We sell grippers and arm parts from a catalogue to robotics labs and small builders of humanoid robots. They now ask for human-like hands, so we need a five-finger robot hand, sold as a left and right pair.

1. 100 pairs a year. Parts and assembly should cost no more than 6,000 euros a pair, and one-off tooling no more than 15,000 euros.
2. Six motors and eleven joints a hand. Each finger curls on its own; the thumb swings across the palm and also bends.
3. Each hand carries 5 kg, lying on the palm or hanging on the pads of any four digits.
4. Each fingertip presses with 10 N and the thumb with 15 N, from open to shut.
5. Any digit goes from open to shut in 1.25 s, unloaded.
6. If the host cuts the power, the grip must hold.
7. An open digit survives a 70 N knock on its pad with the power off.
8. Mass up to 900 g a hand. Palm up to 90 mm wide and 55 mm thick; up to 225 mm from mounting face to longest fingertip. The customer's arm has no room for our drives or electronics.
9. It mounts on our adapter plate, which has a 20 mm spigot, four M3 screws on a 25 mm circle and a 3 mm locating pin on the same circle.
10. 24 V DC, 60 W for the pair on average, peaks of 4 A a hand; CAN.
11. It reports contact force at each fingertip and on the palm, up to 30 N.
12. Dry indoor use.
13. A worn digit is changed with hand tools, without breaking a glued joint.

We have CNC machining, an assembly room and an electronics bench. Regular suppliers do casting, sheet work, moulding, plastic and metal printing, gears, springs, heat treatment, plating and circuit boards.

## Design

**What the loads ask of a finger**

Five kilograms on four pads is 12.3 N on each. The middle finger has 44 mm between its joints, and its pad's working point lies 33 mm beyond the second. One motor must curl both joints, so the outer segment turns as the inner one does. With the linkage below it turns 1.6 times as fast when straight, and the pad moves 44 + 33 + 1.6 × 33 = 130 mm per radian of knuckle. The 10 N press therefore needs 1.3 N m at the knuckle, and the hanging load 1.6 N m. The first must be driven; the second need only be held, even without power.

**Where six motors fit**

The arm has no room for drives. A 12 x 40 mm gearmotor is longer than the little finger's 35 mm inner segment, so the fingers can't house them either. Four such motors lie side by side in the palm behind their knuckles, over 2 mm apart at their closest. Of the thumb's two 32 mm motors, one stands between the thumb's base and the knuckles, and one lies across the heel of the palm. The main board, 54 x 48 mm, lies 0.5 mm behind the finger motors.

**Screw or worm at the knuckle**

A worm and wheel would be compact and would hold without power. The largest wheel that suits the space has 29 teeth of module 0.5. At 1 N m its bronze flanks bear about 430 MPa of the 520 allowed; at the hanging load's 1.6 N m they would bear 430 × √1.6 = 544 MPa, which is too much.

A lead screw spreads the load over many turns. The motor gives 0.052 N m at 16:1. Through a 0.6 mm pitch at 34% efficiency that is 2π × 0.052 / 0.0006 × 0.34 = 185 N. Two push rods take it to a 10 mm crank, on an arm of 7.2 mm open and 7.5 mm shut: 1.33 N m, or 1.25 after pin friction. The stroke is 13.5 mm, and 1,190 rpm covers it in 1.13 s. The standard 0.5 mm pitch would take 1.36 s and miss the brief, so the M3 thread is a special one.

The thread's lead angle is 4.2°, so it locks while friction stays above 0.064. No brake is needed. A thrust ball bearing rated at 640 N takes the screw's load: 370 N at the motor's peak, 222 N from a hanging payload.

**One link for the second joint**

A cord over pulleys would need tensioning at every finger change. A single crossed link, from the back of the knuckle bracket to the pad side of the outer segment, needs none. A torsion spring on the middle joint opens the digit against its drive and keeps the pins and thread on their gripping flanks.

**Keeping knocks off the screw**

An open finger rests its heel on the bracket's cheeks, and its outer segment on a land of the inner one. With 70 N on the pad, the heel sees 70 × 77 / 5 = 1.1 kN over about 11 mm², or 100 MPa; 6061-T6 yields near 276 MPa. The same stop is the finger's zero. The thumb's stop takes 70 × 73 / 9.8 = 0.5 kN on a face twice as long.

**The thumb: two motions through one axis**

A bend motor on the moving base would be 32 mm long on a housing 16.4 mm high, and its leads would flex with every swing. Instead the M4 bend screw stands on the swing axis and is driven by a fixed motor through two equal gears. It gives 260 N on an arm of at least 10.4 mm, or 2.4 N m after friction. A 15 N press with the thumb open needs 2.53 N m.

The swing has room for the worm. It gives 1 N m, and 12.3 N on the pad, 77 mm out, asks 0.95 N m.

The thumb motors give this torque for a quarter of the time only. That suffices because screw and worm hold the grip with the current off.

**Steel where it is stiff, aluminium where it moves**

Frame and knuckle brackets are milled from stainless 303. Aluminium would be lighter but would bend 2.8 times as far (193 against 69 GPa); the mass sum must still show that the limit allows steel. The frame's ribs run beside the brackets' spines and take finger loads towards the wrist.

The finger shells are milled 6061-T6, anodised. Finger nuts, bushes and caps are phosphor bronze against steel; in the thumb the screw is bronze and its nut alloy steel. Push rods and links are flat, so they are laser cut and only their holes reamed. The knuckle barrel is stainless 420 with hardened eyes: the 2 mm crank pin swings in 2.5 mm of eye, 185 / (2 × 2.5) = 37 MPa.

**What the cost aim decides**

Injection-moulded covers would need four moulds, since left and right are mirror images. At 100 of each a year they are printed in PA12 and painted. Moulds are kept for the rubber pads. All four fingers share bracket, barrel, screw, nut, rods, motor and outer segment; only inner segments, their pads and links differ in length. Only frame, covers, back panel and palm pad are handed.

**Bought parts and wiring**

Gearmotors with encoders, thrust bearings, shims, ground pins, screws and film force sensors are bought. Supply and CAN enter at a small board inside the hollow neck and pass up a 6.5 mm hole to the main board. The fingertip sensors' leads run beside the links, bonded in the tip and on the bracket or the thumb's base, and free in a loop at each joint.

**Building it and changing a digit**

Each finger is built on its bracket as a module: segments, axle and caps, then screw, shim, bearing and motor from below. The modules, the thumb and the wrist flange are screwed to the frame. The palm cover is screwed on from behind, then come main board and back shell. To change a finger, the back shell, board and palm cover come off; no bond is broken. The thumb comes off the same way, but its sensor's lead is bonded to the frame, to guide it through the swing, and must be freed first.

**Check against the brief**

- Cost and tooling: not costed; parts, assembly and the moulds for eight pads must be priced before release. Printed covers, flat links and shared finger modules serve this aim.
- Six motors, eleven joints: met.
- 5 kg payload: met by calculation for holding, at fingers, thumb bend and swing. On the palm, 49 N press the cover's ribs with 49 / (4 × 1.2 × 20) = 0.5 MPa, of some 40 that PA12 takes: met. Curling a finger under its share takes 1.6 N m, more than its lasting 1.25 but within its 2.5 N m peak.
- Tip force: met by calculation, with extra current near the open end. There the rated current gives only 9.5 N of 10 at a finger and 14 N of 15 at the thumb; a finger reaches 11 N at 5° of bend. The controller therefore presses with 0.34 × 10 / 9.5 = 0.36 A at an open finger and with 15 / 14 = 1.07 times the rated current at an open thumb, and switches it off once the screw holds the grip. For equal heat the thumb may then press for 25 / 1.07² = 22% of the time.
- Closing time: met by calculation at the motors' unloaded speed, with 1.13 s for a finger, 1.05 s for the thumb's bend and 0.77 s for its swing. The finger's margin is thin: its motor slows by 2 / 0.34 / 24 = 25% at rated torque, so the drag of its greased thread may take a third of that torque, which is to be tested.
- Grip without power: met by thread and worm friction, about 0.1 where 0.07 suffices; to be tested under vibration.
- 70 N knock: the stops hold. I estimate 160 MPa in the frame against 205 for stainless 303; to be calculated at its weakest section, and tested.
- Mass: not shown; 800 g is specified, but pieces, board parts and leads must be added up against the 900 g. Size: met, with a palm 78 mm wide and about 47 mm thick, and 201 mm of height.
- Mounting: screws and pin match. The spigot stays open: it must be hollow, since the supply's socket sits in the same bore, and end within 9 mm, so please state its length and bore.
- Supply: the current limits add up to 3.9 A a hand, so 4 A is met. Eight finger motors at 0.34 A could draw 65 W if they never rested, so the controller must hold each hand's average to 60 / 2 = 30 W, a limit that isn't in the model yet. That would meet the 60 W, but may slow work without pauses; how much is to be tested.
- CAN: met by the main board's transceiver. Contact force: six sensors of 30 N are fitted, but each pad is also bonded round its sensor, so the share that the sensor sees is to be tested. The palm's film sees only 36 x 20 mm; it must grow, unless you tell us that this patch will do.
- Dry indoor use: met with greased drives and open joints, which would not suit dust or water.
- Digit change: met for the fingers, though the main board must come out first; missed for the thumb, whose sensor lead is bonded to the frame. A clip must take the place of that bond and of the silicone in the lead's hole, screwed on from behind, since the thumb's base hides it from the front; its room beside the lead's loop, and the way to its screw between two finger motors, must still be checked.

The main weakness is a knock on a bent finger. It has no stop and no clutch, and 38 N on the pad at 5° reaches the thrust bearing's rating. You ask for knocks on open digits only, so I accept this to keep the finger slim.

The model that follows doesn't yet have the clip for the thumb's lead or the 30 W limit, nor a larger palm film if you need one. This holds up its release, because without them the hands fall short of what you asked for.

design.py (build123d, millimetres) builds the pieces and their assembly, and ends with product, the parts list, where each made piece names the folder of its shop programs. Its other words: bodies: what moves as one, the first standing still; joins: how the copies of a body hold; joints: a tree, each at 0 in the pose drawn; stops: copies that meet at the end of a range; loops: pins that close a linkage; couples: gears, screws, belts and cables; springs: their two ends; cables: drawn only; order: each copy with the way it comes from, and how far; show: about six seconds of the product at work; stands: false if it is held, hung or bolted down; mounted: what a wall, door or bench holds; part_of: the larger machine; yearly: how many are made in a year; spec: the ratings, loads, sizes and flows of such a product; drives: what moves each axis; tools: tool points with their payload; tolerances: datums, sizes and fits that matter, by piece. Part 1 of 3:

FILE: design.py
"""Five-finger dexterous hands, a left and a right: six motors and eleven joints each."""
import functools
import math
from bisect import bisect
from itertools import accumulate

from build123d import *


# A hand is drawn as the right one: x towards the thumb, y out of the back, z up from the flange.
# A digit is drawn about its joint: X across, Y towards its back, Z towards its tip. Side outlines are (Y, Z).
HANDS = {"right": (1, (52.4, 29.4)), "left": (-1, (-52.4, -29.4))}  # side, where it stands
RUN, PRESS, SIDE_PLAY, BOND = 0.03, 0.01, 0.1, 0.1  # reamed over for running pins and under for pressed ones, between cheeks, glue lines
LINK_PIN, JOINT_PIN, AXLE, LEAD_IN = 2, 3, 4, 0.3  # hardened dowel pins, ISO 8734 m6
PIN_HOLE, PIN_SEAT = LINK_PIN + RUN, LINK_PIN - PRESS  # each pin is pressed into one member and runs in the other
DRIVE_PIN, DRIVE_PIN_L, DRIVE_HOLE = 2.48, 11, 2.53  # pressed into the barrel and bonded in the rings, whose play takes up the two parts' spacing errors
BEVEL = 0.4  # on the rims of barrels, rings and cheeks, which it leads into their forks

# Fingers: knuckle x and z, fan angle, length of the inner segment
FINGERS = {"index": (26.8, 109.3, 4, "medium"), "middle": (8.1, 111, 1, "long"), "ring": (-10.8, 109.7, -2, "medium"), "little": (-30.1, 107, -4, "short")}
SIZES = {"short": 35, "medium": 40, "long": 44}
KNUCKLE_Y, KNUCKLE_RANGE, JOINT_BACK = 1, 85, 1.2
ANCHOR, LUG = (4.3, 7.2), (-4.5, 5.9)  # the coupling link's pins, from the knuckle and from the middle joint
LINK_T, EYE_R, LINK_W = 2, 1.9, 2.4
BARREL_R, BARREL_W, RING_W, CHEEK_GAP, CHEEK_W, CHEEK_R = 7.1, 7.4, 11.2, 11.5, 15.6, 7.2
RELIEF_R, LOBE_R, DRIVE_PIN_R = 7.6, 2.3, 4.5
INNER_W, INNER_FRONT, INNER_BACK, CORE_FRONT, LINK_SLOT = 15.2, -6.6, 8.2, -4.2, 4.2
EAR_R, HUB_R, HUB_W, LUG_W, LUG_R, LUG_SLOT, NOTCH_W = 3.4, 3.9, 10.4, 8.6, 2, 2.6, 9.2
PIN_SINK = 4.6
TIP_FACE, LAND_W, LAND_Y = ((2.3, 3), (9, -0.6)), 8, (5.1, 6.5)  # an open finger's outer segment lies with this face on a land inside the seam
THUMB_TIP_FACE, LAND_DEEP = ((3, 6), (9, 4.6)), (1, 2.5)  # and so does the thumb's; how far down the land reaches in a finger and in the thumb
FORK_END, CHANNEL_FLOOR, POCKET_L = (10.3, 11.4), (6.2, 7.3), (10, 7.5)  # in a finger and in the thumb
# Outer segment: z, half width, pad side, nail side, fullness
TIP_ROWS = [(-4, 7.6, -7.2, 7.3, 3), (0, 7.6, -7.1, 7.2, 3), (6, 7.3, -6.6, 6.7, 2.8), (12, 7, -6.4, 6, 2.7), (18, 6.9, -6.4, 5.5, 2.6), (25, 6.8, -6.7, 5.1, 2.6),
            (32, 6.6, -6.9, 4.6, 2.6), (38, 6.1, -6.3, 3.8, 2.5), (41, 5.5, -5.5, 3.2, 2.4), (43, 4.6, -4.6, 2.6, 2.3), (44.6, 3.4, -3.6, 1.8, 2.2), (45.6, 2, -2.5, 0.8, 2.1), (46, 0.8, -1.3, -0.1, 2)]
TIP_SEAM = [(-2.4, 2), (-1.7, 5), (-0.3, 10), (0.6, 16), (-0.4, 24), (-1.3, 34), (-0.7, 50)]
THUMB_TIP_ROWS = [(-4, 7.6, -7.6, 8.2, 3), (0, 7.6, -7.5, 8.2, 3), (6, 7.5, -7, 8, 2.9), (12, 7.3, -6.7, 7.7, 2.8), (18, 7.2, -6.5, 7.4, 2.7), (26, 7.1, -6.6, 7.1, 2.7), (33, 7, -6.7, 7, 2.6),
                  (40, 6.5, -6, 6.2, 2.5), (43, 5.9, -5.1, 5.4, 2.4), (45, 5, -4.1, 4.6, 2.3), (46.6, 3.7, -2.9, 3.6, 2.2), (47.6, 2.2, -1.5, 2.4, 2.1), (48, 0.8, -0.1, 1.2, 2)]
THUMB_TIP_SEAM = [(-4.6, 4), (-2.2, 9.8), (0.4, 15.5), (1.7, 21), (1.1, 30), (0.6, 40), (0.5, 50)]
NAIL_FROM, NAIL_END, NAIL_W, NAIL_DEEP = 30.5, 1.8, 9.4, 0.25
SENSOR_L, SENSOR_W, SENSOR_T, SENSOR_END, SENSOR_SINK, TAIL_W = 16, 6, 0.3, 2, 0.9, 1.6  # film force sensor under each tip pad, up to the tip
# A torsion spring on each middle joint opens the digit against its drive, which keeps all pins and the thread on the flanks that carry a grip
# Music wire, stress relieved: 9.5 N mm open and 17 in a fist, which lifts the digit with the palm down
SPRING_WIRE, SPRING_D, SPRING_TURNS, SPRING_PITCH, SPRING_LEGS, SPRING_PRELOAD = 0.5, 4.2, 12, 0.52, (6.8, 3), 150
SPRING_FLOOR, SPRING_POCKET, HUB_END = (SPRING_D + SPRING_WIRE) / 2, (7, 3.9), 5.4
CAP_D, CAP_FLANGE, CAP_RECESS, CAP_PROUD, CAP_CROWN, CAP_SCREW_R = 6, 8.2, 0.6, 0.05, 6.6, 5.3  # the screws' heads bear on the flange, which stands proud
CAP_SCREW, CAP_SCREW_HEAD = (1.6, 2), (3, 0.5)  # wafer heads on the cheek, which is too thin to countersink

# Bought and made parts that all six drives share
MOTOR_D, NOSE_D, NOSE_L, NOSE_THREAD, FINE = 12, 10, 2.8, 2, 0.5  # the gearmotors' M10 x 0.5 nose
NOSE_TAPPED, NOSE_DRILLED = NOSE_THREAD + 0.8, NOSE_THREAD + 1.6
FINGER_MOTOR_L, THUMB_MOTOR_L, REDUCER_L, ENCODER_L, MOTOR_SHAFT, TONGUE, TONGUE_L = 40, 32, 9.5, 2.5, 3, 1.5, 2.3
JOURNAL, THRUST_D, THRUST_T, WASHER_T = 4, 9, 4, 1.3  # thrust ball bearing F4-9M
BUSH_L, BUSH_SEAT, BUSH_FLANGE, BUSH_FLANGE_T, BUSH_WALL = 2, 6, 8, 0.6, 1.5  # a bush is pressed up to its flange into the wall that ends a bearing's bore
COLLAR_D, COLLAR_T, END_PLAY = 7, 0.8, 0.03
SHIM_D, SHIM_T = 8, 0.2  # DIN 988; each screw and worm gets the one from 0.1 to 0.3 that leaves it 0.01 to 0.06 of end play with all screwed tight
SPANNER, SPANNER_FLATS = 11, (1, 4)  # across the reducers' flats, and from and to how far behind the face they lie

# Finger drive: gearmotor, lead screw, a nut with a trunnion on each side, two push rods, crank
CRANK_R, CRANK_ANGLE, CRANK_BOSS, CRANK_W, FORK, OVERRUN = 10, -43, 2, 4.7, 2.2, 2  # the nut's floor lies so many degrees past open
ROD_L, ROD_W, ROD_T, ROD_EYE, ROD_X, ROD_PASS = 14, 2.4, 1.2, 2.3, 3.05, 5.9
SCREW_Y, SCREW_D, SCREW_PITCH, SCREW_TOP, SCREW_RELIEF = 7.5, 3, 0.6, -9.3, (2.2, 1.1)
NUT_W, NUT_DEEP, NUT_TOP, NUT_BOTTOM, NUT_PIN_D = 4.8, 6.2, 2, -5, 2.5
crank_at = lambda angle: (CRANK_R * math.cos(math.radians(CRANK_ANGLE + angle)), CRANK_R * math.sin(math.radians(CRANK_ANGLE + angle)))
nut_at = lambda angle: (SCREW_Y, crank_at(angle)[1] - math.sqrt(ROD_L ** 2 - (crank_at(angle)[0] - SCREW_Y) ** 2))
CRANK, NUT_PIN = crank_at(0), nut_at(0)
GUIDE_PLAY, GUIDE_W, GUIDE_BACK, GUIDE_MOUTH, BLOCK_W = 0.04, 7.4, 12.3, (10.6, 2.6), 12
GUIDE_FRONT, GUIDE_BOTTOM = SCREW_Y - BLOCK_W / 2, round(nut_at(-OVERRUN)[1] + NUT_BOTTOM, 1)
FOOT_Y, FOOT_TOP, FOOT_BOTTOM, FOOT_SCREW_Z, LEG_W, LEG_DOWEL_Z, LEG_Z = -4.3, -7.5, -10, -10, 4.2, -22, -31.5
BORE_TOP = GUIDE_BOTTOM - BUSH_WALL
THRUST_TOP = BORE_TOP - BUSH_FLANGE_T - END_PLAY - COLLAR_T
THRUST_BOTTOM = THRUST_TOP - SHIM_T - THRUST_T
BLOCK_BOTTOM = THRUST_BOTTOM - NOSE_L  # the motor is tightened on this face with 2 N m; the 1 kN in its thread is well over the 370 N that the bearing puts on its nose

# Thumb: the swing axis, the bend axis from it, the pose and the segments
SWING = (16, -14.5, 52)
BEND_X, THUMB_RISE, THUMB_L, THUMB_CURL, SWING_RANGE, BEND_RANGE = 11, 15.5, 40.7, 9.5, 100, 40
THUMB_ANCHOR = (20.7, -5.4)  # x and z from the swing axis
THUMB_SHOULDER = ((1.2, 8.4), (7.4, 13))  # the open thumb lies on the cheeks of its base along this edge, which is its zero and takes a knock off the screw
THUMB_ROWS = [(6, 7.8, -8, 9.6, 3.2), (12, 7.8, -8.5, 9.6, 3.2), (20, 7.8, -8.7, 9.3, 3.2), (30, 7.7, -8.5, 8.8, 3.2), (40, 7.6, -8, 8.2, 3.2), (49, 7.5, -7.4, 7.8, 3.2)]
THUMB_EAR_R, THUMB_CHEEK_R, THUMB_RELIEF_R, THUMB_CORE_FRONT, THUMB_ARM = 7, 8.2, 8.6, -6, (-3.5, 4.5)
BASE_REAR, BASE_FRONT, BASE_W, BASE_BOTTOM, BASE_TOP, BASE_EDGE, BASE_DISC, BASE_BOSS_R = -6, 5.6, 16.6, -8.4, 8, 1.5, (7.6, 1.9), 5.8
CHEEK_DIP, CHEEK_DIP_R = (7, 8.1), 1.3
# Thumb bend: a lead screw on the swing axis; its nut has a groove in each side, for the two round heads of a lever on the thumb's barrel
LEVER_R, LEVER_RISE, LEVER_HEAD, LEVER_W, LEVER_SEAT, THUMB_BARREL_W = 11.3, 17, 2.4, 10.6, 4, 6
LEVER_ANGLE = 270 - LEVER_RISE - THUMB_RISE  # in the inner segment's side outline
BEND_D, BEND_PITCH, GEAR_HUB_D, GEAR_HUB_L, CROSS_PIN = 4, 0.7, 6, 3.2, 1  # the screw's gear drives by a flat 5 long, and a spring pin through its hub keeps it
SLIDER_L, SLIDER_CORE, SLIDER_W, SLIDER_LIP, SLIDER_NOSE, SLIDER_BEVEL, POCKET_TOP, POCKET_R = 6, 5.8, 10.1, 1.4, 1.6, 1.2, 7.3, 2.5
SLIDER_GROOVE = 2 * LEVER_HEAD + RUN
MODULE, BACKLASH, SPUR_TEETH, SPUR_W, FLAT_DEEP = 0.5, 0.08, 23, 1.8, 0.5
SPUR_APART, SPUR_ROOM = MODULE * SPUR_TEETH, MODULE * (SPUR_TEETH + 2) + 0.4
# At the rated 1 N m the flanks bear 430 MPa along their lines of contact (DIN 3996; the bronze takes 520), and the roots 41 MPa in shear
WORM_D, WORM_LEAD, WORM_L, WORM_NECK, WORM_SPAN = 7, 1.575, 6.6, 5.7, 9.5
HELIX = math.degrees(math.atan(WORM_LEAD / math.pi / WORM_D))
SECTOR_TEETH, SECTOR_W, SECTOR_HUB_R, SECTOR_SPAN, SECTOR_Z, TRUNNION = 29, 4, 6.5, (-19, 130), -14.7, (9.4, 8.2, 2.6)
SWING_WORM_Y = round(WORM_D / 2 + MODULE * SECTOR_TEETH / 2 / math.cos(math.radians(HELIX)), 2)
WORM_END = WORM_SPAN / 2 + THRUST_T
SWING_FACE = WORM_END + BUSH_WALL + NOSE_DRILLED  # the wall takes the worm's thrust off the motor
RING_PILOT, RING_HEAD, RING_NUT_SLOT = (9.48, 2), (11.6, 1.2), (1.6, 0.8)  # each a diameter or width, and a length
RING_NECK, RING_THREAD_Z, RING_NUT_L = 9.2, (2.8, 4.3), 5.4  # from the bearing, to the head
RING_TAPPED = RING_NUT_L - RING_PILOT[1]
PIVOT_D, PIVOT_TOP, PIVOT_SHOULDER, PIVOT_BOTTOM, PIVOT_PLAY = 8, 10.4, SECTOR_Z - SECTOR_W / 2 - 0.1, -19.9, 0.05
SPUR_Z = PIVOT_TOP + END_PLAY
UPPER_PLATE, UPPER_DECK, UPPER_SCREWS, EAR_T = 10.2, 12.5, (10.2, 13), 3
UPPER_TOP = UPPER_DECK + NOSE_L
LOWER_W, LOWER_SCREWS, WORM_BEVEL = 11.5, (6.7, -22.9), 2

# Wrist
DISC_D, DISC_T, NECK_D, NECK_TOP, PILOT_D, NECK_FLOOR = 57, 2, 30, 21.5, 20, 3
SPIGOT_D, SPIGOT_L, HARNESS_D, WRIST_PCD, ARM_PCD, ARM_THREAD, ARM_DOWEL = 9, 1.5, 6.5, 14.5, 25, 6, 3
WRIST_DOWEL = (0, -WRIST_PCD / 2)  # clocks the frame on the flange
WRIST_BOARD_D, WRIST_BOARD_T, WRIST_BOARD_HOLES, WRIST_SPACER = 19.4, 1.6, 13.6, 6

# Palm frame
PLATE_FRONT, PLATE_BACK, WEB_FRONT, WEB_BACK, WORM_BLOCK_FRONT = -6.3, KNUCKLE_Y + FOOT_Y, -4.6, 2.3, -10.3
LOOP_POCKET, LOOP_DEEP, LEAD_HOLE, LEAD_HOLE_AT = (10, 24, 45, 58.5), 2, 2.2, (15, 48)  # x and z from and to; behind the thumb's base, for the loop of its sensor's lead
BAR_ARC = [(-36, 98.5), (5, 103.6), (34.5, 101.7)]
WINDOW_W, WINDOW_Z, FOOT_T = 12.4, (60.5, 99.7), 5.5
SIDE_SCREW, SIDE_LUGS = (3.5, 79.6), ((31.8, 35.5), (-37.6, -34.7))
# The web runs up in two ribs beside the brackets' spines, and a third rib spans the worm's bore: they carry a load on the fingers down to the wrist
WEB_TOP, RIB_ROOT_R, WORM_RIB_W, WORM_RIB_TOP = 68, 1.4, 4, 53
INDEX_RIB = [(BAR_ARC[2][0], SIDE_SCREW[1] + 5), (27.6, SIDE_SCREW[1] + 5), (26.4, WEB_TOP, RIB_ROOT_R)]
MIDDLE_RIB = [(5, WEB_TOP, RIB_ROOT_R), (5, 79, 2), (-6, 79, 3), (-8, WEB_TOP)]
COVER_SCREWS, COVER_BOSS_D, COVER_SPIGOT, INSERT_D, INSERT_L = [(31.2, 88), (-1.3, 82.5), (-7, 29.1)], 5.2, 1.5, 3, 3  # from behind, into heat-set inserts
BOARD_X, BOARD_Y, BOARD_Z, BOARD_W, BOARD_H, BOARD_T, BOARD_CORNER = -1.3, 15, 31.5, 54, 48, 1, (6, 8)
BOARD_HOLES, BOSS_D, STANDOFF_L = [(-16.5, 25.5), (16.5, 25.5), (15.6, 3), (-15.6, 3)], 5, 10  # a hand uses three of the holes

# Skin of the palm. Back: z, left, right, y of the crown, fullness, depth of the knuckle creases
SEAM_Y, SHELL_WALL, PANEL_T, COVER_WALL, PAD_T, RIB_PITCH, RIB_DEEP = -3.4, 1.6, 1.4, 1.9, 0.9, 1.2, 0.2
BACK_ROWS = [(18.8, -18.8, 19, 15, 2.6, 0), (19.6, -23.5, 23.6, 16.7, 2.7, 0), (21.3, -27.4, 27.7, 18.2, 2.9, 0), (25, -30.7, 31.2, 19.6, 3.2, 0), (31, -33.5, 34.1, 21, 3.4, 0), (40, -35.9, 35.9, 22.2, 3.5, 0),
             (55, -38.3, 37.4, 22.9, 3.8, 0), (75, -39.7, 37.8, 22.4, 4.3, 0), (95, -40.4, 37.6, 20, 5.1, 0.1), (110, -40.8, 37.5, 17, 5.8, 0.4), (124, -40.6, 37.3, 13.7, 6.1, 0.7)]
CREASES, CREASE_W = (-20.4, -1.4, 17.4), 5
# Front: z, y on the little finger's side, y on the thumb's side, height and x of the thumb's ball, fullness
FRONT_ROWS = [(18.8, -12.6, -12.2, 0.4, 8, 2.8), (19.6, -13.9, -14, 1.2, 10, 2.9), (21.3, -14.5, -15.1, 3, 12, 3), (25, -14, -15.5, 5.8, 14, 3.1), (31, -13.3, -15.3, 8.8, 15, 3.3), (40, -12.2, -14.4, 10.6, 15.5, 3.6),
              (55, -10.2, -12.6, 12.6, 16, 4.2), (68, -9.1, -11, 13.2, 16, 4.5), (80, -8.7, -9.8, 9.8, 17.5, 5), (90, -8.6, -9.2, 5.8, 18.5, 5.5), (99, -8.6, -8.8, 2.6, 19, 6), (106, -8.6, -8.6, 0.8, 19, 6)]
BALL_W = (18, 14.5)  # its flanks towards the little finger and the thumb
MOTOR_PLUGS, MOTOR_PLUG_Y, SIDE_PLUG_Y, SENSOR_PLUGS = (15.3, 5.1, -5.1, -15.3), 18.5, 34, (17.5, 10.5, 3.5, -3.5, -10.5, -17.5)  # sockets on the main board
SIDE_PLUG_X = 22  # the thumb motors' sockets stand in from the board's edges, so that their mated JST SH plugs, 6.25 x 2.9, pass under the back panel
MOTOR_LEADS, INLET_PITCH, WIRE_PITCH, WIRE_ROW = (19, 9, -9, -19), 2, 3.1, -4  # where leads pass its lower edge; the four supply wires on the wrist board
PANEL_EDGE = [(38, 115), (37.3, 102), (34.6, 76), (31.9, 63), (28.4, 54), (22.3, 47.2), (11.5, 42.5), (0, 41.2)]  # half of it, from the palm's middle
PANEL_MIDDLE, PANEL_SIDE_Y, PANEL_ARC, PANEL_CORNER, LEDGE_W = -1.8, 9.6, [(-41, 116), (3, 121.3), (38, 118)], 2.5, 2.5
LEDGE_L, LEDGE_TOP = 30, 46  # the ledge under the panel's lower edge ends short of the outer finger motors' plugs and the multiplexer beside them
SHELL_TOP, SHELL_CORNER = ((-42, 111.2), (39, 113.8)), 4.5
COVER_DROP, RECESS_Z, RECESS_X, SCOOP_Y, SCOOP_R, SCOOP_TOP = 1.3, (41.5, 62.4), -2.8, -11.8, 5, ((10.5, 62.4), (-2.8, 58.4))
NOTCH_X, NOTCH_Y, NOTCH_TOP = 31.5, -5.5, 73.2
PAD_SIDE_Y, PAD_RIGHT, PAD_BOTTOM = -6.2, 35.8, 22
PALM_SENSOR, PALM_TAIL, PLUG_HOLE = (-12, 82, 36, 20), (-19.5, 94), 4.5  # middle x and z, width, height; where its plug passes cover and frame
COVER_RIBS, COVER_RIB_W, COVER_RIB_Z = (-24, -14, -5, 4), 1.2, (72, 92)  # they pass the load on the palm to the frame

UP = (Align.CENTER, Align.CENTER, Align.MIN)
DOWN = (Align.CENTER, Align.CENTER, Align.MAX)


def polar(radius, angle, centre=(0, 0)):
    return (centre[0] + radius * math.cos(math.radians(angle)), centre[1] + radius * math.sin(math.radians(angle)))


def turned(point, angle):
    return polar(math.hypot(*point), math.degrees(math.atan2(point[1], point[0])) + angle)


def level(y):
    """The plane at that y, drawn on in x and z; it faces the palm side."""
    return Plane.XZ.offset(-y)


def outline(points, radius=0):
    """A closed polygon; a third number rounds that corner, radius rounds all the others."""
    with BuildSketch() as shape:
        with BuildLine():
            Polyline(*[p[:2] for p in points], close=True)
        make_face()
        for p in points:
            if r := p[2] if len(p) > 2 else radius:
                fillet(shape.vertices().sort_by_distance((p[0], p[1], 0))[0], r)
    face = shape.sketch.face()
    return face if face.normal_at().Z > 0 else -face


def lobe(a, ra, b, rb):
    """Two circles and the tangents between them."""
    way, spread = math.degrees(math.atan2(b[1] - a[1], b[0] - a[0])), math.degrees(math.acos((ra - rb) / math.dist(a, b)))
    p = [polar(ra, way + spread, a), polar(ra, way - spread, a), polar(rb, way - spread, b), polar(rb, way + spread, b)]
    with BuildSketch() as shape:
        with BuildLine():
            ThreePointArc(p[0], polar(ra, way + 180, a), p[1])
            Line(p[1], p[2])
            ThreePointArc(p[2], polar(rb, way, b), p[3])
            Line(p[3], p[0])
        make_face()
    return shape.sketch


def across(shape, width):
    """A side outline as a body that wide, centred on the digit."""
    with BuildPart() as body:
        with BuildSketch(Plane.YZ):
            add(shape)
        extrude(amount=width / 2, both=True)
    return body.part


def rod(d, plane, length):
    """A drill's or a boss's cylinder from a plane along its normal."""
    return Solid.make_cylinder(d / 2, length, plane)


def cross_hole(d, at, length=40):
    return rod(d, Plane((-length / 2, *at), z_dir=(1, 0, 0)), length)


def tapped(d, pitch, plane, deep, drilled):
    """A blind tapped hole along the plane's normal: the thread at its major diameter, and the tap drill with its point. With no pitch, a plain hole."""
    core = (d - pitch) / 2
    with BuildPart() as hole:
        with BuildSketch(Plane.XZ):
            add(outline([(0, 0), (d / 2, 0), *([(d / 2, deep), (core, deep)] if pitch else []), (core, drilled), (0, drilled + core * math.tan(math.radians(20)))]))
        revolve(axis=Axis.Z)
    return plane.location * hole.part


def sink(d, plane):
    """A 90 degree countersink of that diameter in the plane, which narrows along its normal."""
    return Solid.make_cone(d / 2 + 0.5, 0, d / 2 + 0.5, plane.offset(-0.5))


def pin_seat(d, at, width):
    """A hole across a piece that wide, with a lead-in at each mouth."""
    return [cross_hole(d, at), *(sink(d + 2 * LEAD_IN, Plane((way * width / 2, *at), z_dir=(-way, 0, 0))) for way in (1, -1))]


def bevelled(shape, width):
    """A side outline as a body that wide, with both its rims bevelled."""
    with BuildPart() as body:
        add(across(shape, width))
        rims = body.edges().group_by(Axis.X)
        chamfer(rims[0] + rims[-1], BEVEL)
    return body.part


def drum(radius, width):
    with BuildSketch() as shape:
        Circle(radius)
    return bevelled(shape.sketch, width)


def between(rows, z):
    """The row at height z, on curves that pass through the given rows and never overshoot them."""
    rates = [[(v - u) / (b[0] - a[0]) for u, v in zip(a, b)] for a, b in zip(rows, rows[1:])]
    slopes = [rates[0], *([2 * p * q / (p + q) if p * q > 0 else 0 for p, q in zip(a, b)] for a, b in zip(rates, rates[1:])), rates[-1]]
    k = min(max(bisect([r[0] for r in rows], z) - 1, 0), len(rows) - 2)
    h = rows[k + 1][0] - rows[k][0]
    t = (z - rows[k][0]) / h
    return [(1 + 2 * t) * (1 - t) ** 2 * a + t * (1 - t) ** 2 * h * p + t * t * (3 - 2 * t) * b + t * t * (t - 1) * h * q for a, b, p, q in zip(rows[k], rows[k + 1], slopes[k], slopes[k + 1])]


def spaced(points, count):
    """So many points at even steps along a polyline."""
    run = [0, *accumulate(math.dist(a, b) for a, b in zip(points, points[1:]))]
    spots = [(min(bisect(run, s := run[-1] * k / (count - 1)) - 1, len(points) - 2), s) for k in range(count)]
    return [tuple(a + (b - a) * (s - run[i]) / (run[i + 1] - run[i]) for a, b in zip(points[i], points[i + 1])) for i, s in spots]


def full(angle, n):
    """A point of the unit superellipse."""
    c, s = math.cos(angle), math.sin(angle)
    size = (abs(c) ** n + abs(s) ** n) ** (-1 / n)
    return c * size, s * size


def digit_skin(rows, inset=0.0, start=-1, count=24):
    """A finger segment lofted through its rows; the loft closes on itself on the pad side (start -1) or the back (1)."""
    fine = [between(rows, rows[0][0] + (rows[-1][0] - rows[0][0]) * math.sin(k * math.pi / 400)) for k in range(201)]
    wires = []
    for z, _ in spaced([r[:2] for r in fine], count):
        _, half, front, back, n = between(rows, z)
        if half > inset + 0.7:
            ring = [full(start * math.pi / 2 + k * math.pi / 10, n) for k in range(20)]
            points = [Vector((half - inset) * c, (front + back) / 2 + ((back - front) / 2 - inset) * s, z) for c, s in ring]
            wires.append(Wire([Edge.make_spline(points, periodic=True, parameters=list(range(21)))]))
    return Solid.make_loft(wires)


@functools.cache
def palm_section(z, side):
    """The outline of the back (side 1) or the front (-1) at height z, from the thumb's side to the little finger's."""
    _, left, right, crown, n, crease = between(BACK_ROWS, z)
    _, y_left, y_right, ball, ball_x, front_n = between(FRONT_ROWS, z)
    points = []
    for k in range(181):
        c, s = full(k * math.pi / 180, n if side > 0 else front_n)
        x = (left + right) / 2 + (right - left) / 2 * c
        if side > 0:
            y = crown - crease * sum(math.exp(-((x - at) / CREASE_W) ** 2) for at in CREASES)
        else:
            y = y_left + (y_right - y_left) * ((1 + c) / 2) ** 2 - ball * math.exp(-((x - ball_x) / BALL_W[x > ball_x]) ** 2)
        points.append((x, SEAM_Y + (y - SEAM_Y) * s, z))
    return spaced(points, 37)


@functools.cache
def palm_columns(side, inset):
    """Lines up the palm's skin, moved inward along its normal."""
    bottom, top = BACK_ROWS[0][0], (BACK_ROWS if side > 0 else FRONT_ROWS)[-1][0]
    net = [[Vector(p) for p in palm_section(bottom + (top - bottom) * (k / 70) ** 2, side)] for k in range(71)]
    columns = []
    for i in range(37):
        column = []
        for k, row in enumerate(net):
            along = row[i + 1] - row[i - 1] if 0 < i < 36 else Vector(0, side if i == 0 else -side, 0)
            normal = along.cross(net[min(k + 1, 70)][i] - net[max(k - 1, 0)][i]).normalized() * side
            column.append(row[i] - normal * inset)
        columns.append(column)
    return columns


def palm_wire(z, side, inset, past=0.0):
    """One section of the skin, closed along the seam or so far past it."""
    points = []
    for column in palm_columns(side, inset):
        k = min(max(bisect([p.Z for p in column], z) - 1, 0), len(column) - 2)
        points.append(column[k] + (column[k + 1] - column[k]) * ((z - column[k].Z) / (column[k + 1].Z - column[k].Z)))
    corners = [points[-1], *([p - Vector(0, side * past, 0) for p in (points[-1], points[0])] if past else []), points[0]]
    ends = [Vector(0, way * side * (a - b).length, 0) for way, a, b in ((1, *points[:2]), (-1, *points[-2:]))]
    return Wire([Edge.make_spline(points, ends, parameters=list(range(37)), scale=False), *(Edge.make_line(a, b) for a, b in zip(corners, corners[1:]))])


@functools.cache
def palm_skin(side, inset=0.0):
    """Half of the palm as a solid; with an inset, the room inside, which reaches past the seam."""
    bottom, top = BACK_ROWS[0][0] + inset, (BACK_ROWS if side > 0 else FRONT_ROWS)[-1][0] - 1
    fine = [(z := bottom + (top - bottom) * (k / 100) ** 2, between(BACK_ROWS, z - inset)[1]) for k in range(101)]
    return Solid.make_loft([palm_wire(z, side, inset, inset) for z, _ in spaced(fine, 30)])


def make_left(make_right):
    """The left hand's frame, covers and palm pad are mirror images of the right hand's."""
    return mirror(make_right(), Plane.XZ)


# ---------------------------------------------------------------- fingers and thumb

def cap_seats(plane, angle):
    """A pivot cap's bore and recess and its three screw holes, through one cheek from its outer face."""
    cheek = (CHEEK_W - RING_W) / 2
    holes = [rod(1.6, plane.shift_origin(plane.from_local_coords(polar(CAP_SCREW_R, angle + 120 * k))), cheek) for k in range(3)]
    return [rod(CAP_D, plane, cheek), sink(CAP_D + 2 * LEAD_IN, plane.offset(CAP_RECESS)), rod(CAP_FLANGE + 0.1, plane, CAP_RECESS), *holes]


def seam_front(seam):
    """All that lies on the pad's side of a seam."""
    with BuildSketch() as shape:
        with BuildLine():
            Spline(*seam)
            Polyline(seam[-1], (-14, seam[-1][1]), (-14, seam[0][1]), seam[0])
        make_face()
    return shape.sketch


def finger_heel():
    """The flat top of a knuckle's cheeks. The open finger lies on it, which is its zero and takes a knock off the screw: 100 N on the pad press it with 140 MPa."""
    normal = math.atan2(ANCHOR[1], ANCHOR[0]) + math.acos((CHEEK_R - LOBE_R) / math.hypot(*ANCHOR))
    return (0, CHEEK_R / math.sin(normal)), polar(LOBE_R, math.degrees(normal), ANCHOR)


def on_tip_face(y, thumb):
    """A point of the face with which an outer shell lies on its land, so far behind its joint."""
    (y0, z0), (y1, z1) = THUMB_TIP_FACE if thumb else TIP_FACE
    return y, z0 + (z1 - z0) * (y - y0) / (y1 - y0)


def on_land(y, length, thumb, below=0):
    """The point of the land on an inner shell's end that meets it."""
    back, up = turned(on_tip_face(y, thumb), THUMB_CURL * thumb)
    return (0 if thumb else JOINT_BACK) + back, length + up - below


def inner_side(length, thumb):
    """Side outlines of an inner segment: the whole, and what of it the pad takes."""
    with BuildSketch() as whole:
        if thumb:
            add(outline([(-2.4, 11), (-1.4, 7), THUMB_SHOULDER[0], (*THUMB_SHOULDER[1], 4), (10, 17), (10, length), (-4.5, length), (-5.2, length - 1, 0), (-10, length - 2.2), (-10, 17.5)]))
            with Locations((0, length)):
                Circle(THUMB_EAR_R)
            add(outline([(-4.5, length), (-4.5, length + 9), (-10, length + 9), (-10, length - 2.2), (-5.2, length - 1)]), mode=Mode.SUBTRACT)
            add(outline([(0, length - 1), (0, length + 3), (10, length + 3), (10, length - 1)]))
            Circle(THUMB_RELIEF_R, mode=Mode.SUBTRACT)
        else:
            add(outline([(-8, 6.6), (-2.6, 6.9), *finger_heel(), (6.2, 12.6), (10, 15), (10, length - 1), (JOINT_BACK + 2.2, length + 2.5), (JOINT_BACK - 3.2, length + 0.9), (-2.9, length - 5.6), (-8, length - 5.2)]))
            with Locations((JOINT_BACK, length)):
                Circle(EAR_R)
            Circle(RELIEF_R, mode=Mode.SUBTRACT)
    if thumb:
        return whole.sketch, outline([(-3.1, 6), (1.8, length - 5.6, 5), (-5.2, length - 1), (-5.2, length + 1), (-14, length + 1), (-14, 6)])
    return whole.sketch, outline([(-0.7, 4), (3.4, length - 10, 4), (-2.9, length - 5.6), (-2.9, length), (-14, length), (-14, 4)])


def inner_rows(length, thumb):
    half, front, back = INNER_W / 2, INNER_FRONT, INNER_BACK
    return THUMB_ROWS if thumb else [(4, half + 0.1, front - 0.2, back - 0.4, 3.2), (length - 12, half, front, back, 3), (length + 5, half, front + 0.4, back + 0.1, 3)]


def inner_core(length, thumb, grow=0.0):
    """The raised middle of an inner shell, which keys its pad."""
    front, end = (THUMB_CORE_FRONT, length - 9.5) if thumb else (CORE_FRONT, length - 12.5)
    return across(outline([(front - grow, 2), (5, 2), (5, end + grow), (front - grow, end + grow)]), RING_W + 2 * grow)


def inner_notch(length, thumb):
    """The opening for the coupling link in an inner pad, and the ramp under the pad that leads to it."""
    start, radius, front = (length - 8.6, 3, THUMB_CORE_FRONT) if thumb else (length - 11, 4, CORE_FRONT)
    with BuildPart() as notch:
        with BuildSketch(level(6)):
            add(outline([(-NOTCH_W / 2, start, radius), (NOTCH_W / 2, start, radius), (NOTCH_W / 2, length + 9), (-NOTCH_W / 2, length + 9)]))
        extrude(amount=20)
        add(across(outline([(front, start - 3.5), (front - 1.4, start + 1.4), (front, start + 1.4)]), LINK_SLOT))
    return notch.part


def spring_tip(leg, curl=0):
    """The end of the return spring's inner (0) or outer (1) leg, from the middle joint: across, and in the side outline."""
    way = 2 * leg - 1
    return way * SPRING_TURNS * SPRING_PITCH / 2, *turned((SPRING_D / 2, way * SPRING_LEGS[leg]), curl)


def inner_slots(length, thumb):
    """Each: width, z of its open end and of its closed end, radius there, y of its floor."""
    pocket_from, joint_y, hub = length - POCKET_L[thumb], 0 if thumb else JOINT_BACK, HUB_W + 2 * SIDE_PLAY
    return {"fork": ((THUMB_BARREL_W if thumb else BARREL_W) + 2 * SIDE_PLAY, -12, FORK_END[thumb], 2, BARREL_R + 0.3),  # for the barrel
            "ledge for the spring": (hub, length + 12, pocket_from, 2.5, round(joint_y + spring_tip(0, THUMB_CURL * thumb)[1] + SPRING_WIRE / 2, 2)),
            "hub pocket": (hub, length + 12, length - HUB_END + 0.6 * thumb, 2, joint_y + HUB_R + 0.4),
            "link channel": (LINK_SLOT, 2, length - 2, 2, CHANNEL_FLOOR[thumb])}  # also takes the sensor's lead


def drive_pin_at(thumb):
    return (DRIVE_PIN_R if thumb else -DRIVE_PIN_R, 0)


def beyond(distance, angle):
    """All of a side outline that lies further than that from the joint, in that direction."""
    return outline([turned(p, angle) for p in ((distance, -9), (distance + 6, -9), (distance + 6, 9), (distance, 9))])


def make_inner_shell(length, thumb=False):
    whole, pad = inner_side(length, thumb)
    joint, (front, back) = (0 if thumb else JOINT_BACK, length), THUMB_ARM if thumb else (CORE_FRONT, 2.4)
    with BuildPart() as shell:
        add(digit_skin(inner_rows(length, thumb), count=8))
        add(across(pad, 30).cut(inner_core(length, thumb)), mode=Mode.SUBTRACT)
        add(across(whole, 30), mode=Mode.INTERSECT)
        add([drum(BARREL_R, RING_W), across(outline([(front, 0), (back, 0), (back, 12.5 + thumb), (front, 12.5 + thumb)]), RING_W)])  # ring on its arm
        if thumb:  # room for the barrel's lever
            add(across(beyond(LEVER_SEAT, LEVER_ANGLE), 30), mode=Mode.SUBTRACT)
        # land that stops the outer segment and takes a knock off the link, bevelled to clear the corner at its hub
        add(across(outline([*(on_land(y, length, thumb) for y in LAND_Y), *(on_land(y, length, thumb, LAND_DEEP[thumb]) for y in (LAND_Y[1], LAND_Y[0] - 1.2))]), LAND_W))
        for width, start, end, radius, floor in inner_slots(length, thumb).values():
            with BuildSketch(level(floor)):
                add(outline([(-width / 2, start), (width / 2, start), (width / 2, end, radius), (-width / 2, end, radius)]))
            extrude(amount=20, mode=Mode.SUBTRACT)
        add([*pin_seat(AXLE - PRESS, (0, 0), RING_W), *pin_seat(DRIVE_HOLE, drive_pin_at(thumb), RING_W), cross_hole(JOINT_PIN - PRESS, joint)], mode=Mode.SUBTRACT)
        add([sink(PIN_SINK, Plane((way * INNER_W / 2, *joint), z_dir=(-way, 0, 0))) for way in (1, -1)], mode=Mode.SUBTRACT)
    return shell.part


def inner_pad_blank(length, thumb):
    """The side outline of an inner pad."""
    whole, pad = inner_side(length, thumb)
    with BuildSketch() as shape:
        add(whole)
        with Locations((-BOND, -BOND / 2)):
            add(pad, mode=Mode.INTERSECT)
        add(outline([(-5.3 if thumb else -3, length - (1.2 if thumb else 5.6)), (0, length), (0, length + 9), (-14, length + 9), (-14, length)]), mode=Mode.SUBTRACT)
    return shape.sketch


def inner_pad_room(length, thumb):
    """What an inner pad leaves free for the shell's core, the link and the outer segment's hub."""
    front = (THUMB_CORE_FRONT if thumb else CORE_FRONT) - BOND
    return inner_core(length, thumb, BOND).fuse(across(outline([(front, 3), (5, 3), (5, length + 3), (front, length + 3)]), HUB_W + 2 * SIDE_PLAY)).clean()


def make_inner_pad(length, thumb=False):
    with BuildPart() as pad:
        add(digit_skin(inner_rows(length, thumb), start=1, count=8))
        add(across(inner_pad_blank(length, thumb), 30), mode=Mode.INTERSECT)
        add([inner_pad_room(length, thumb), inner_notch(length, thumb)], mode=Mode.SUBTRACT)
    return pad.part


def tip_side(thumb):
    """The side outline that trims an outer segment at its joint."""
    with BuildSketch() as shape:
        if thumb:
            add(outline([(-9, 10.6), (-2.5, 9.2), *THUMB_TIP_FACE, (9, 49), (-9, 49)]))
            Circle(THUMB_EAR_R + 0.4, mode=Mode.SUBTRACT)
        else:
            add(outline([(-9, 10.2), (-1.8, 5.1), *TIP_FACE, (9, 49), (-9, 49)]))
            Circle(EAR_R + 0.4, mode=Mode.SUBTRACT)
    return shape.sketch


def tip_lugs(thumb):
    top = LUG[1] + LUG_R
    with BuildSketch() as shape:
        add(lobe((0, 0), HUB_R - 0.5, LUG, LUG_R))
        add(outline([(0, 0), (2.5, 0), (2.5, top + 2 * thumb), *([(-2.1, top + 2), (-2.9, top)] if thumb else []), (LUG[0], top), LUG]))
    return across(shape.sketch, LUG_W)


def sensor_plane(thumb):
    """The floor of the force sensor's seat, about the sensor's middle; it faces the pad."""
    z = (THUMB_TIP_ROWS if thumb else TIP_ROWS)[-1][0] - SENSOR_END - SENSOR_L / 2
    floor = between([(z, y) for y, z in (THUMB_TIP_SEAM if thumb else TIP_SEAM)], z)[1] + SENSOR_SINK
    return Plane((0, round(floor, 1), z), x_dir=(0, 0, 1), z_dir=(0, -1, 0))


def sensor_shape(plane, grow, height):
    with BuildPart() as body:
        with BuildSketch(plane):
            SlotOverall(SENSOR_L + 2 * grow, SENSOR_W + 2 * grow)
        extrude(amount=height)
    return body.part


def make_outer_shell(thumb=False):
    rows, slot_end = THUMB_TIP_ROWS if thumb else TIP_ROWS, LUG[1] + LUG_R + 1.4
    nail_to, sensor_from, (pocket_w, pocket_end) = rows[-1][0] - NAIL_END, sensor_plane(thumb).origin.Z - SENSOR_L / 2, SPRING_POCKET
    with BuildPart() as nail:
        with BuildSketch(level(9)):
            add(outline([(-NAIL_W / 2, NAIL_FROM, 3), (NAIL_W / 2, NAIL_FROM, 3), (NAIL_W / 2 - 0.6, nail_to, 4), (0.6 - NAIL_W / 2, nail_to, 4)]))
        extrude(amount=6.6 if thumb else 8.2)
        add(digit_skin(rows, NAIL_DEEP), mode=Mode.SUBTRACT)
    with BuildPart() as shell:
        add(digit_skin(rows))
        add(across(tip_side(thumb), 30), mode=Mode.INTERSECT)
        add([across(seam_front(THUMB_TIP_SEAM if thumb else TIP_SEAM), 30), nail.part], mode=Mode.SUBTRACT)
        with BuildSketch(Plane.YZ):  # hub
            Circle(HUB_R)
            add(outline([(-1, 0), (HUB_R, 0), (HUB_R, 10.5 if thumb else 6), (-1, 10.5 if thumb else 6)]))
        extrude(amount=HUB_W / 2, both=True)
        add(tip_lugs(thumb))
        with BuildSketch(level(SPRING_FLOOR)):  # slot for the link, pocket for the return spring
            with Locations((0, slot_end - 10)):
                SlotOverall(20, LUG_SLOT, rotation=90)
            add(outline([(-pocket_w / 2, -9), (pocket_w / 2, -9), (pocket_w / 2, pocket_end, 1.3), (-pocket_w / 2, pocket_end, 1.3)]))
        extrude(amount=12, mode=Mode.SUBTRACT)
        add(sensor_shape(sensor_plane(thumb), 0.2, 5), mode=Mode.SUBTRACT)  # seat of the force sensor
        with BuildSketch(level(SPRING_FLOOR if thumb else 1.5)):  # groove for its lead
            with Locations((0, (slot_end + sensor_from) / 2)):
                SlotCenterToCenter(sensor_from - slot_end + 1, TAIL_W, rotation=90)
        extrude(amount=6, mode=Mode.SUBTRACT)
        add([*pin_seat(JOINT_PIN + RUN, (0, 0), HUB_W), *pin_seat(PIN_SEAT, LUG, LUG_W)], mode=Mode.SUBTRACT)
    return shell.part


def outer_pad_blank(thumb):
    with BuildSketch() as shape:
        add(tip_side(thumb))
        with Locations((-BOND, 0)):
            add(seam_front(THUMB_TIP_SEAM if thumb else TIP_SEAM), mode=Mode.INTERSECT)
    return shape.sketch


def outer_pad_room():
    """What a finger's outer pad leaves free for the lugs."""
    return across(outline([(-9, 0), (3, 0), (3, LUG[1] + LUG_R + 0.2), (-9, LUG[1] + LUG_R + 0.2)]), LUG_W + 2 * BOND)


def outer_pad_plunger(thumb):
    """The stud that keys an outer pad in the sensor's seat and presses on the sensor."""
    return sensor_shape(sensor_plane(thumb).offset(SENSOR_T), 0, 1.6)


def make_outer_pad(thumb=False):
    with BuildPart() as pad:
        add(digit_skin(THUMB_TIP_ROWS if thumb else TIP_ROWS, start=1))
        add(across(outer_pad_blank(thumb), 30), mode=Mode.INTERSECT)
        if not thumb:
            add(outer_pad_room(), mode=Mode.SUBTRACT)
        add(outer_pad_plunger(thumb))
    return pad.part


def make_link(length):
    """A coupling link. Its bar lies along the pad's side of its eyes, to pass the return spring."""
    with BuildPart() as link:
        with BuildSketch():
            with Locations((length / 2, EYE_R - LINK_W / 2)):
                Rectangle(length, LINK_W)
            with Locations((0, 0), (length, 0)):
                Circle(EYE_R)
        extrude(amount=LINK_T / 2, both=True)
        fillet([e for e in link.edges().filter_by(Axis.Z) if abs(e.center().Y - EYE_R + LINK_W) < 0.01], 2)
        with Locations((0, 0, LINK_T / 2), (length, 0, LINK_T / 2)):
            Hole(PIN_HOLE / 2)
    return link.part


ROD_HOLES = [(0, PIN_SEAT), (ROD_L, NUT_PIN_D + RUN)]


def make_push_rod():
    """Two are pressed on the ends of the crank pin, which keeps them on the nut's trunnions.."""
    with BuildPart() as push_rod:
        with BuildSketch():
            with Locations((ROD_L / 2, 0)):
                Rectangle(ROD_L, ROD_W)
            Circle(CRANK_BOSS)
            with Locations((ROD_L, 0)):
                Circle(ROD_EYE)
        extrude(amount=ROD_T / 2, both=True)
        fillet([e for e in push_rod.edges().filter_by(Axis.Z) if abs(abs(e.center().Y) - ROD_W / 2) < 0.01], 2)
        for x, d in ROD_HOLES:
            with Locations((x, 0, ROD_T / 2)):
                Hole(d / 2)
    return push_rod.part


def make_return_spring():
    """About the middle joint, as it sits in the open finger; it winds up as the finger curls."""
    (x0, *inner), (x1, *outer), r = spring_tip(0), spring_tip(1), SPRING_D / 2
    with BuildPart() as spring:
        with BuildSketch(Plane.YZ):
            Circle(r + SPRING_WIRE / 2 - 0.02)
            Circle(r - SPRING_WIRE / 2, mode=Mode.SUBTRACT)
        extrude(amount=x1 + SPRING_WIRE / 2 + 0.02, both=True)
        add([rod(SPRING_WIRE, Plane((x, r, min(z, 0))), abs(z)) for x, (_, z) in ((x0, inner), (x1, outer))])
    return spring.part


BARREL_CORE = [(-9, -9), (3.2, -9), (2.9, 0.5), (1.6, 9), (-9, 9)]  # what the slot for the link leaves
ROD_ANGLE = 3 - KNUCKLE_RANGE  # the side on which the rods pass the barrel of a shut finger

def make_barrel():
    """Its two eyes are hardened to 52 HRC, since the crank pin swings in them with 37 MPa at the rated force; its hub stays soft."""
    room = LINK_PIN / 2 + 0.3
    with BuildSketch() as crank:  # notched for the link's anchor pin, which it comes up to in a fist
        add(lobe((0, 0), 4.5, CRANK, CRANK_BOSS))
        add(lobe(turned(ANCHOR, -KNUCKLE_RANGE), room, turned(ANCHOR, 20 - KNUCKLE_RANGE), room), mode=Mode.SUBTRACT)
    with BuildPart() as barrel:
        add(drum(BARREL_R, BARREL_W))
        with BuildSketch(Plane.YZ.offset(CRANK_W / 2), Plane.YZ.offset(-CRANK_W / 2 - 2)):  # room for the rods
            add(beyond(ROD_PASS, ROD_ANGLE))
        extrude(amount=2, mode=Mode.SUBTRACT)
        add(across(crank.sketch, CRANK_W))
        with BuildSketch(Plane.YZ):
            Circle(CRANK_R + 2 * CRANK_BOSS)
            add(outline(BARREL_CORE), mode=Mode.SUBTRACT)
        extrude(amount=FORK / 2, both=True, mode=Mode.SUBTRACT)
        add([*pin_seat(AXLE - PRESS, (0, 0), BARREL_W), *pin_seat(DRIVE_PIN - PRESS, drive_pin_at(False), BARREL_W), cross_hole(PIN_HOLE, CRANK)], mode=Mode.SUBTRACT)
    return barrel.part


def make_drive_pin():
    """Takes a barrel's torque to the two rings of its segment.."""
    with BuildPart() as pin:
        Cylinder(DRIVE_PIN / 2, DRIVE_PIN_L, align=UP)
        chamfer(pin.edges().filter_by(GeomType.CIRCLE), BUSH_EDGE)
    return pin.part


def bearing_seat(plane, deep):
    """A thrust bearing's bore along the plane's normal, and the bush's seat in its end wall."""
    return [rod(THRUST_D, plane, deep), rod(BUSH_SEAT, plane, deep + 2 * BUSH_WALL)]


def nose_seat(plane):
    """The M10 x 0.5 thread for a gearmotor's nose, with its lead-in and the tap drill under it."""
    return [rod(NOSE_D, plane, NOSE_TAPPED), rod(NOSE_D - FINE, plane, NOSE_DRILLED), sink(NOSE_D + LEAD_IN, plane)]


def bracket_side():
    """The side outline of a knuckle bracket's cheeks and foot."""
    with BuildSketch() as shape:
        add(lobe((0, 0), CHEEK_R, ANCHOR, LOBE_R))
        add(outline([(FOOT_Y, 0), (FOOT_Y, FOOT_BOTTOM), (GUIDE_BACK, FOOT_BOTTOM), (GUIDE_BACK, -8.4, 3), (CHEEK_R, -2, 3), (CHEEK_R, 0)]))
    return shape.sketch


def make_knuckle_bracket():
    wall_front, wall_back = SCREW_Y - NUT_DEEP / 2 - GUIDE_PLAY, SCREW_Y + NUT_DEEP / 2 + GUIDE_PLAY
    below, half, (mouth_w, mouth_front) = Plane((0, SCREW_Y, BLOCK_BOTTOM)), BLOCK_W / 2, GUIDE_MOUTH
    with BuildPart() as bracket:
        add(bevelled(bracket_side(), CHEEK_W))
        add(block(-GUIDE_W / 2, GUIDE_W / 2, GUIDE_FRONT, GUIDE_BACK, GUIDE_BOTTOM, FOOT_BOTTOM))
        add(block(-LEG_W / 2, LEG_W / 2, FOOT_Y, GUIDE_FRONT, BLOCK_BOTTOM, FOOT_BOTTOM))  # spine that lies on the frame
        with BuildSketch(Plane.XY.offset(BLOCK_BOTTOM)):  # block for bush, bearing and motor
            add(outline([(-half, GUIDE_FRONT, 2.2), (half, GUIDE_FRONT, 2.2), (half, SCREW_Y + half, 5), (-half, SCREW_Y + half, 5)]))
        extrude(amount=GUIDE_BOTTOM - BLOCK_BOTTOM)
        with Locations((0, 0, FOOT_TOP)):
            Box(CHEEK_GAP, 40, 20, align=UP, mode=Mode.SUBTRACT)
        for front, bottom in ((mouth_front, FOOT_BOTTOM), (wall_front, FOOT_BOTTOM - 1.7)):  # way down for the rods and the nut
            with BuildSketch(Plane.XY):
                with Locations((0, (front + wall_back) / 2)):
                    RectangleRounded(mouth_w, wall_back - front, 2.05)
            extrude(amount=bottom, mode=Mode.SUBTRACT)
        add(across(outline([(wall_front, GUIDE_BOTTOM), (wall_back, GUIDE_BOTTOM), (wall_back, FOOT_BOTTOM), (wall_front, FOOT_BOTTOM)], 1.6), 30), mode=Mode.SUBTRACT)  # the nut's guide
        add([*nose_seat(below), *bearing_seat(below, BORE_TOP - BLOCK_BOTTOM)], mode=Mode.SUBTRACT)
        for way in (1, -1):
            add(cap_seats(Plane((way * CHEEK_W / 2, 0, 0), x_dir=(0, 0, 1), z_dir=(-way, 0, 0)), 0), mode=Mode.SUBTRACT)
        add(pin_seat(PIN_SEAT, ANCHOR, CHEEK_W), mode=Mode.SUBTRACT)
        foot, dowel, leg = (into_back(0, z, FOOT_Y) for z in (FOOT_SCREW_Z, LEG_DOWEL_Z, LEG_Z))
        add([tapped(2, 0.4, foot, 4.2, 5.2), tapped(PIN_SEAT, 0, dowel, 4, 4), sink(PIN_SEAT + 2 * LEAD_IN, dowel), tapped(1.6, 0.35, leg, 4.2, 5.2)], mode=Mode.SUBTRACT)
    return bracket.part


CAP_INNER, CAP_FLOOR, CAP_TOP, CAP_VENT = (RING_W - CHEEK_W) / 2 + SIDE_PLAY, 0.6, 1, 1  # the floors are 16.8 apart, for an axle of 16.5 at most
CAP_DIMPLE, CAP_DIMPLE_R, CAP_DIMPLE_DEEP = 0.8, 2.4, 0.1


def make_pivot_cap():
    """Its axis is z, and z = 0 is the cheek's outer face."""
    inner = CAP_INNER
    with BuildPart() as cap:
        with BuildSketch(Plane.XZ):
            add(outline([((AXLE + RUN) / 2, inner), (CAP_D / 2 - 0.21, inner), (CAP_D / 2 - 0.01, inner + 0.2), (CAP_D / 2 - 0.01, -CAP_RECESS), (CAP_FLANGE / 2, -CAP_RECESS), (CAP_FLANGE / 2, CAP_PROUD), (CAP_CROWN / 2, CAP_PROUD),
                         (CAP_CROWN / 2, CAP_TOP - 0.3), (CAP_CROWN / 2 - 0.3, CAP_TOP), (CAP_VENT / 2, CAP_TOP), (CAP_VENT / 2, CAP_FLOOR), ((AXLE + RUN) / 2, CAP_FLOOR)]))
        revolve(axis=Axis.Z)
        add(tapped(CAP_DIMPLE, 0, Plane((CAP_DIMPLE_R, 0, CAP_TOP), z_dir=(0, 0, -1)), 0, CAP_DIMPLE_DEEP), mode=Mode.SUBTRACT)
    return cap.part


def make_drive_nut():
    """About its thread and its trunnions, which cross: the rods load it on the screw's axis."""
    half, reach = NUT_DEEP / 2, ROD_X + ROD_T / 2 + 0.05
    with BuildPart() as nut:
        add(across(outline([(-half, NUT_BOTTOM, 1.7), (half, NUT_BOTTOM, 1.7), (half, NUT_TOP, 1), (-half, NUT_TOP, 1)]), NUT_W))
        add(cross_hole(NUT_PIN_D, (0, 0), 2 * reach))
        add(rod(SCREW_D, Plane.XY.offset(NUT_BOTTOM), NUT_TOP - NUT_BOTTOM), mode=Mode.SUBTRACT)
    return nut.part


SCREW_END, SCREW_NECK = -SHIM_T - THRUST_T - TONGUE_L - 0.1, COLLAR_T + BUSH_L


def make_lead_screw():
    """z = 0 is the face of its collar that lies on the shim and the thrust bearing; a grip pushes it that way."""
    top, relief, r = SCREW_TOP - THRUST_TOP, SCREW_NECK + SCREW_RELIEF[1], JOURNAL / 2
    with BuildPart() as screw:
        with BuildSketch(Plane.XZ):
            add(outline([(0, SCREW_END), (r - LEAD_IN, SCREW_END), (r, SCREW_END + LEAD_IN), (r, 0), (COLLAR_D / 2, 0), (COLLAR_D / 2, COLLAR_T), (r, COLLAR_T), (r, SCREW_NECK), (SCREW_RELIEF[0] / 2, SCREW_NECK),
                         (SCREW_RELIEF[0] / 2, relief), (SCREW_D / 2, relief), (SCREW_D / 2, top - 0.4), (SCREW_D / 2 - 0.4, top), (0, top)]))
        revolve(axis=Axis.Z)
        with Locations((0, 0, SCREW_END)):
            Box(10, TONGUE + 0.1, TONGUE_L, align=UP, mode=Mode.SUBTRACT)
    return screw.part


BUSH_D, BUSH_EDGE = BUSH_SEAT + 2 * PRESS, 0.2


def make_guide_bush():
    """Centres a finger's screw, and takes its pull when the finger opens; also the near journal of the swing worm. It goes in with +z ahead."""
    bore, r, flange = (JOURNAL + RUN) / 2, BUSH_D / 2, BUSH_FLANGE / 2
    with BuildPart() as bush:
        with BuildSketch(Plane.XZ):
            add(outline([(bore + BUSH_EDGE, 0), (flange, 0), (flange, BUSH_FLANGE_T), (r, BUSH_FLANGE_T), (r, BUSH_L - BUSH_EDGE), (r - BUSH_EDGE, BUSH_L), (bore, BUSH_L), (bore, BUSH_EDGE)]))
        revolve(axis=Axis.Z)
    return bush.part


BASE_SHOULDER = [polar(math.hypot(y, z), THUMB_RISE - math.degrees(math.atan2(y, z)), (BEND_X, 0)) for y, z in THUMB_SHOULDER]


def base_cheek():
    """The side outline of the thumb base's cheeks, in x and z."""
    near, far = BASE_SHOULDER
    chin = tuple(a + 1.5 * (b - a) for a, b in zip(near, far))  # open between the cheeks, to let the cutter and the link in
    with BuildSketch() as shape:
        add(outline([(3, BASE_BOTTOM), (near[0], BASE_BOTTOM, 12), (*chin, 1), near, (BEND_X, BASE_TOP - 0.5), (3, BASE_TOP - 0.5)]))
        with Locations((BEND_X, 0)):
            Circle(THUMB_CHEEK_R)
    return shape.sketch


POCKET_REAR = -SLIDER_L / 2 - GUIDE_PLAY


def make_thumb_base():
    """About the swing axis, at the height of the bend axis; the thumb points along x."""
    boss, (disc_r, disc_t), pivot = SECTOR_Z + SECTOR_W / 2, BASE_DISC, (PIVOT_D - RUN) / 2
    plan = outline([(BASE_REAR, -BASE_W / 2, 4.5), (BASE_FRONT, -BASE_W / 2), (BASE_FRONT, BASE_W / 2), (BASE_REAR, BASE_W / 2, 4.5)])
    with BuildPart() as base:
        with BuildSketch(Plane.XY.offset(BASE_BOTTOM)):  # housing of screw and nut
            add(plan)
        extrude(amount=BASE_TOP - BASE_BOTTOM)
        fillet([e for e in base.edges() if e.center().X < BASE_FRONT - 0.1 and abs(e.tangent_at().Z) < 0.1], BASE_EDGE)
        with BuildSketch(Plane.XY.offset(BASE_BOTTOM)):  # over the disc its lower edge stays square
            add(plan)
            Circle(disc_r, mode=Mode.INTERSECT)
        extrude(amount=BASE_EDGE)
        for way in (1, -1):  # its sides are bevelled down to the cheeks
            with BuildSketch(Plane.XY.offset(BASE_BOTTOM)):
                with Locations((BASE_FRONT, way * BASE_W / 2)):
                    RegularPolygon((BASE_W - CHEEK_W) / 2, 4)
            extrude(amount=BASE_TOP - BASE_BOTTOM, mode=Mode.SUBTRACT)
        add(Rot(0, 0, -90) * bevelled(base_cheek(), CHEEK_W))
        add(rod(2 * CHEEK_DIP_R, into_back(*CHEEK_DIP, -BASE_W / 2), BASE_W), mode=Mode.SUBTRACT)  # dip in the cheeks, through which the sensor's lead leaves
        with Locations((0, 0, BASE_BOTTOM)):  # disc under the housing, and the boss that passes the cover
            Cylinder(disc_r, disc_t, align=DOWN)
            Cylinder(BASE_BOSS_R, BASE_BOTTOM - boss, align=DOWN)
        with BuildSketch(Plane.XY.offset(boss)):  # oblong seat of the sector
            RectangleRounded(*TRUNNION)
        extrude(amount=PIVOT_SHOULDER - boss)
        with BuildSketch(Plane.XZ):  # the two pivots
            add(outline([(0, BASE_TOP), (pivot, BASE_TOP), (pivot, PIVOT_TOP), (0, PIVOT_TOP)]))
            add(outline([(0, PIVOT_SHOULDER), (pivot, PIVOT_SHOULDER), (pivot, PIVOT_BOTTOM), (0, PIVOT_BOTTOM)]))
        revolve(axis=Axis.Z)
        with Locations((BASE_FRONT, 0, 0)):  # room for the barrel, the rings and the link
            Box(30, CHEEK_GAP, 2 * -BASE_BOTTOM, align=(Align.MIN, Align.CENTER, Align.CENTER), mode=Mode.SUBTRACT)
        with BuildSketch(Plane.YZ.offset(POCKET_REAR)):  # pocket for nut and lever; the nut's back slides on its floor
            with Locations((0, (POCKET_TOP + BASE_BOTTOM) / 2)):
                RectangleRounded(CHEEK_GAP, POCKET_TOP - BASE_BOTTOM, POCKET_R + 0.05)
        extrude(amount=10, mode=Mode.SUBTRACT)
        under = Plane.XY.offset(PIVOT_BOTTOM)
        add([rod(JOURNAL + RUN, under, -PIVOT_BOTTOM), sink(JOURNAL + 2 * LEAD_IN, under), rod(MOTOR_SHAFT + RUN, Plane.XY, PIVOT_TOP)], mode=Mode.SUBTRACT)
        for way in (1, -1):
            add(cap_seats(Plane((BEND_X, way * CHEEK_W / 2, 0), x_dir=(1, 0, 0), z_dir=(0, -way, 0)), 0), mode=Mode.SUBTRACT)
        add([Rot(0, 0, -90) * hole for hole in pin_seat(PIN_SEAT, THUMB_ANCHOR, CHEEK_W)], mode=Mode.SUBTRACT)
    return base.part


def make_thumb_barrel():
    """Pinned between the rings of the thumb's inner segment. Its forked lever reaches back to the nut."""
    neck = [(5, -3.6), (LEVER_R - 1.6, -1.2), (LEVER_R - 1.6, 1.2), (5, 3.6)]
    with BuildSketch() as lever:
        Circle(BARREL_R)
        add(beyond(LEVER_SEAT + SIDE_PLAY, LEVER_ANGLE), mode=Mode.INTERSECT)
        add(outline([turned(p, LEVER_ANGLE) for p in neck]))
        with Locations(polar(LEVER_R, LEVER_ANGLE)):
            Circle(LEVER_HEAD)
        fillet([v for v in lever.vertices() if LEVER_SEAT + 1 < turned((v.X, v.Y), -LEVER_ANGLE)[0] < LEVER_R - 1], 1.3)
    with BuildPart() as barrel:
        add(across(lever.sketch, LEVER_W))
        Box(THUMB_BARREL_W, 40, 40, mode=Mode.SUBTRACT)
        Cylinder(BARREL_R, THUMB_BARREL_W, rotation=(0, 90, 0))
        add([*pin_seat(AXLE - PRESS, (0, 0), THUMB_BARREL_W), *pin_seat(DRIVE_PIN - PRESS, drive_pin_at(True), THUMB_BARREL_W)], mode=Mode.SUBTRACT)
    return barrel.part


SLIDER_H = SLIDER_GROOVE + 2 * SLIDER_LIP
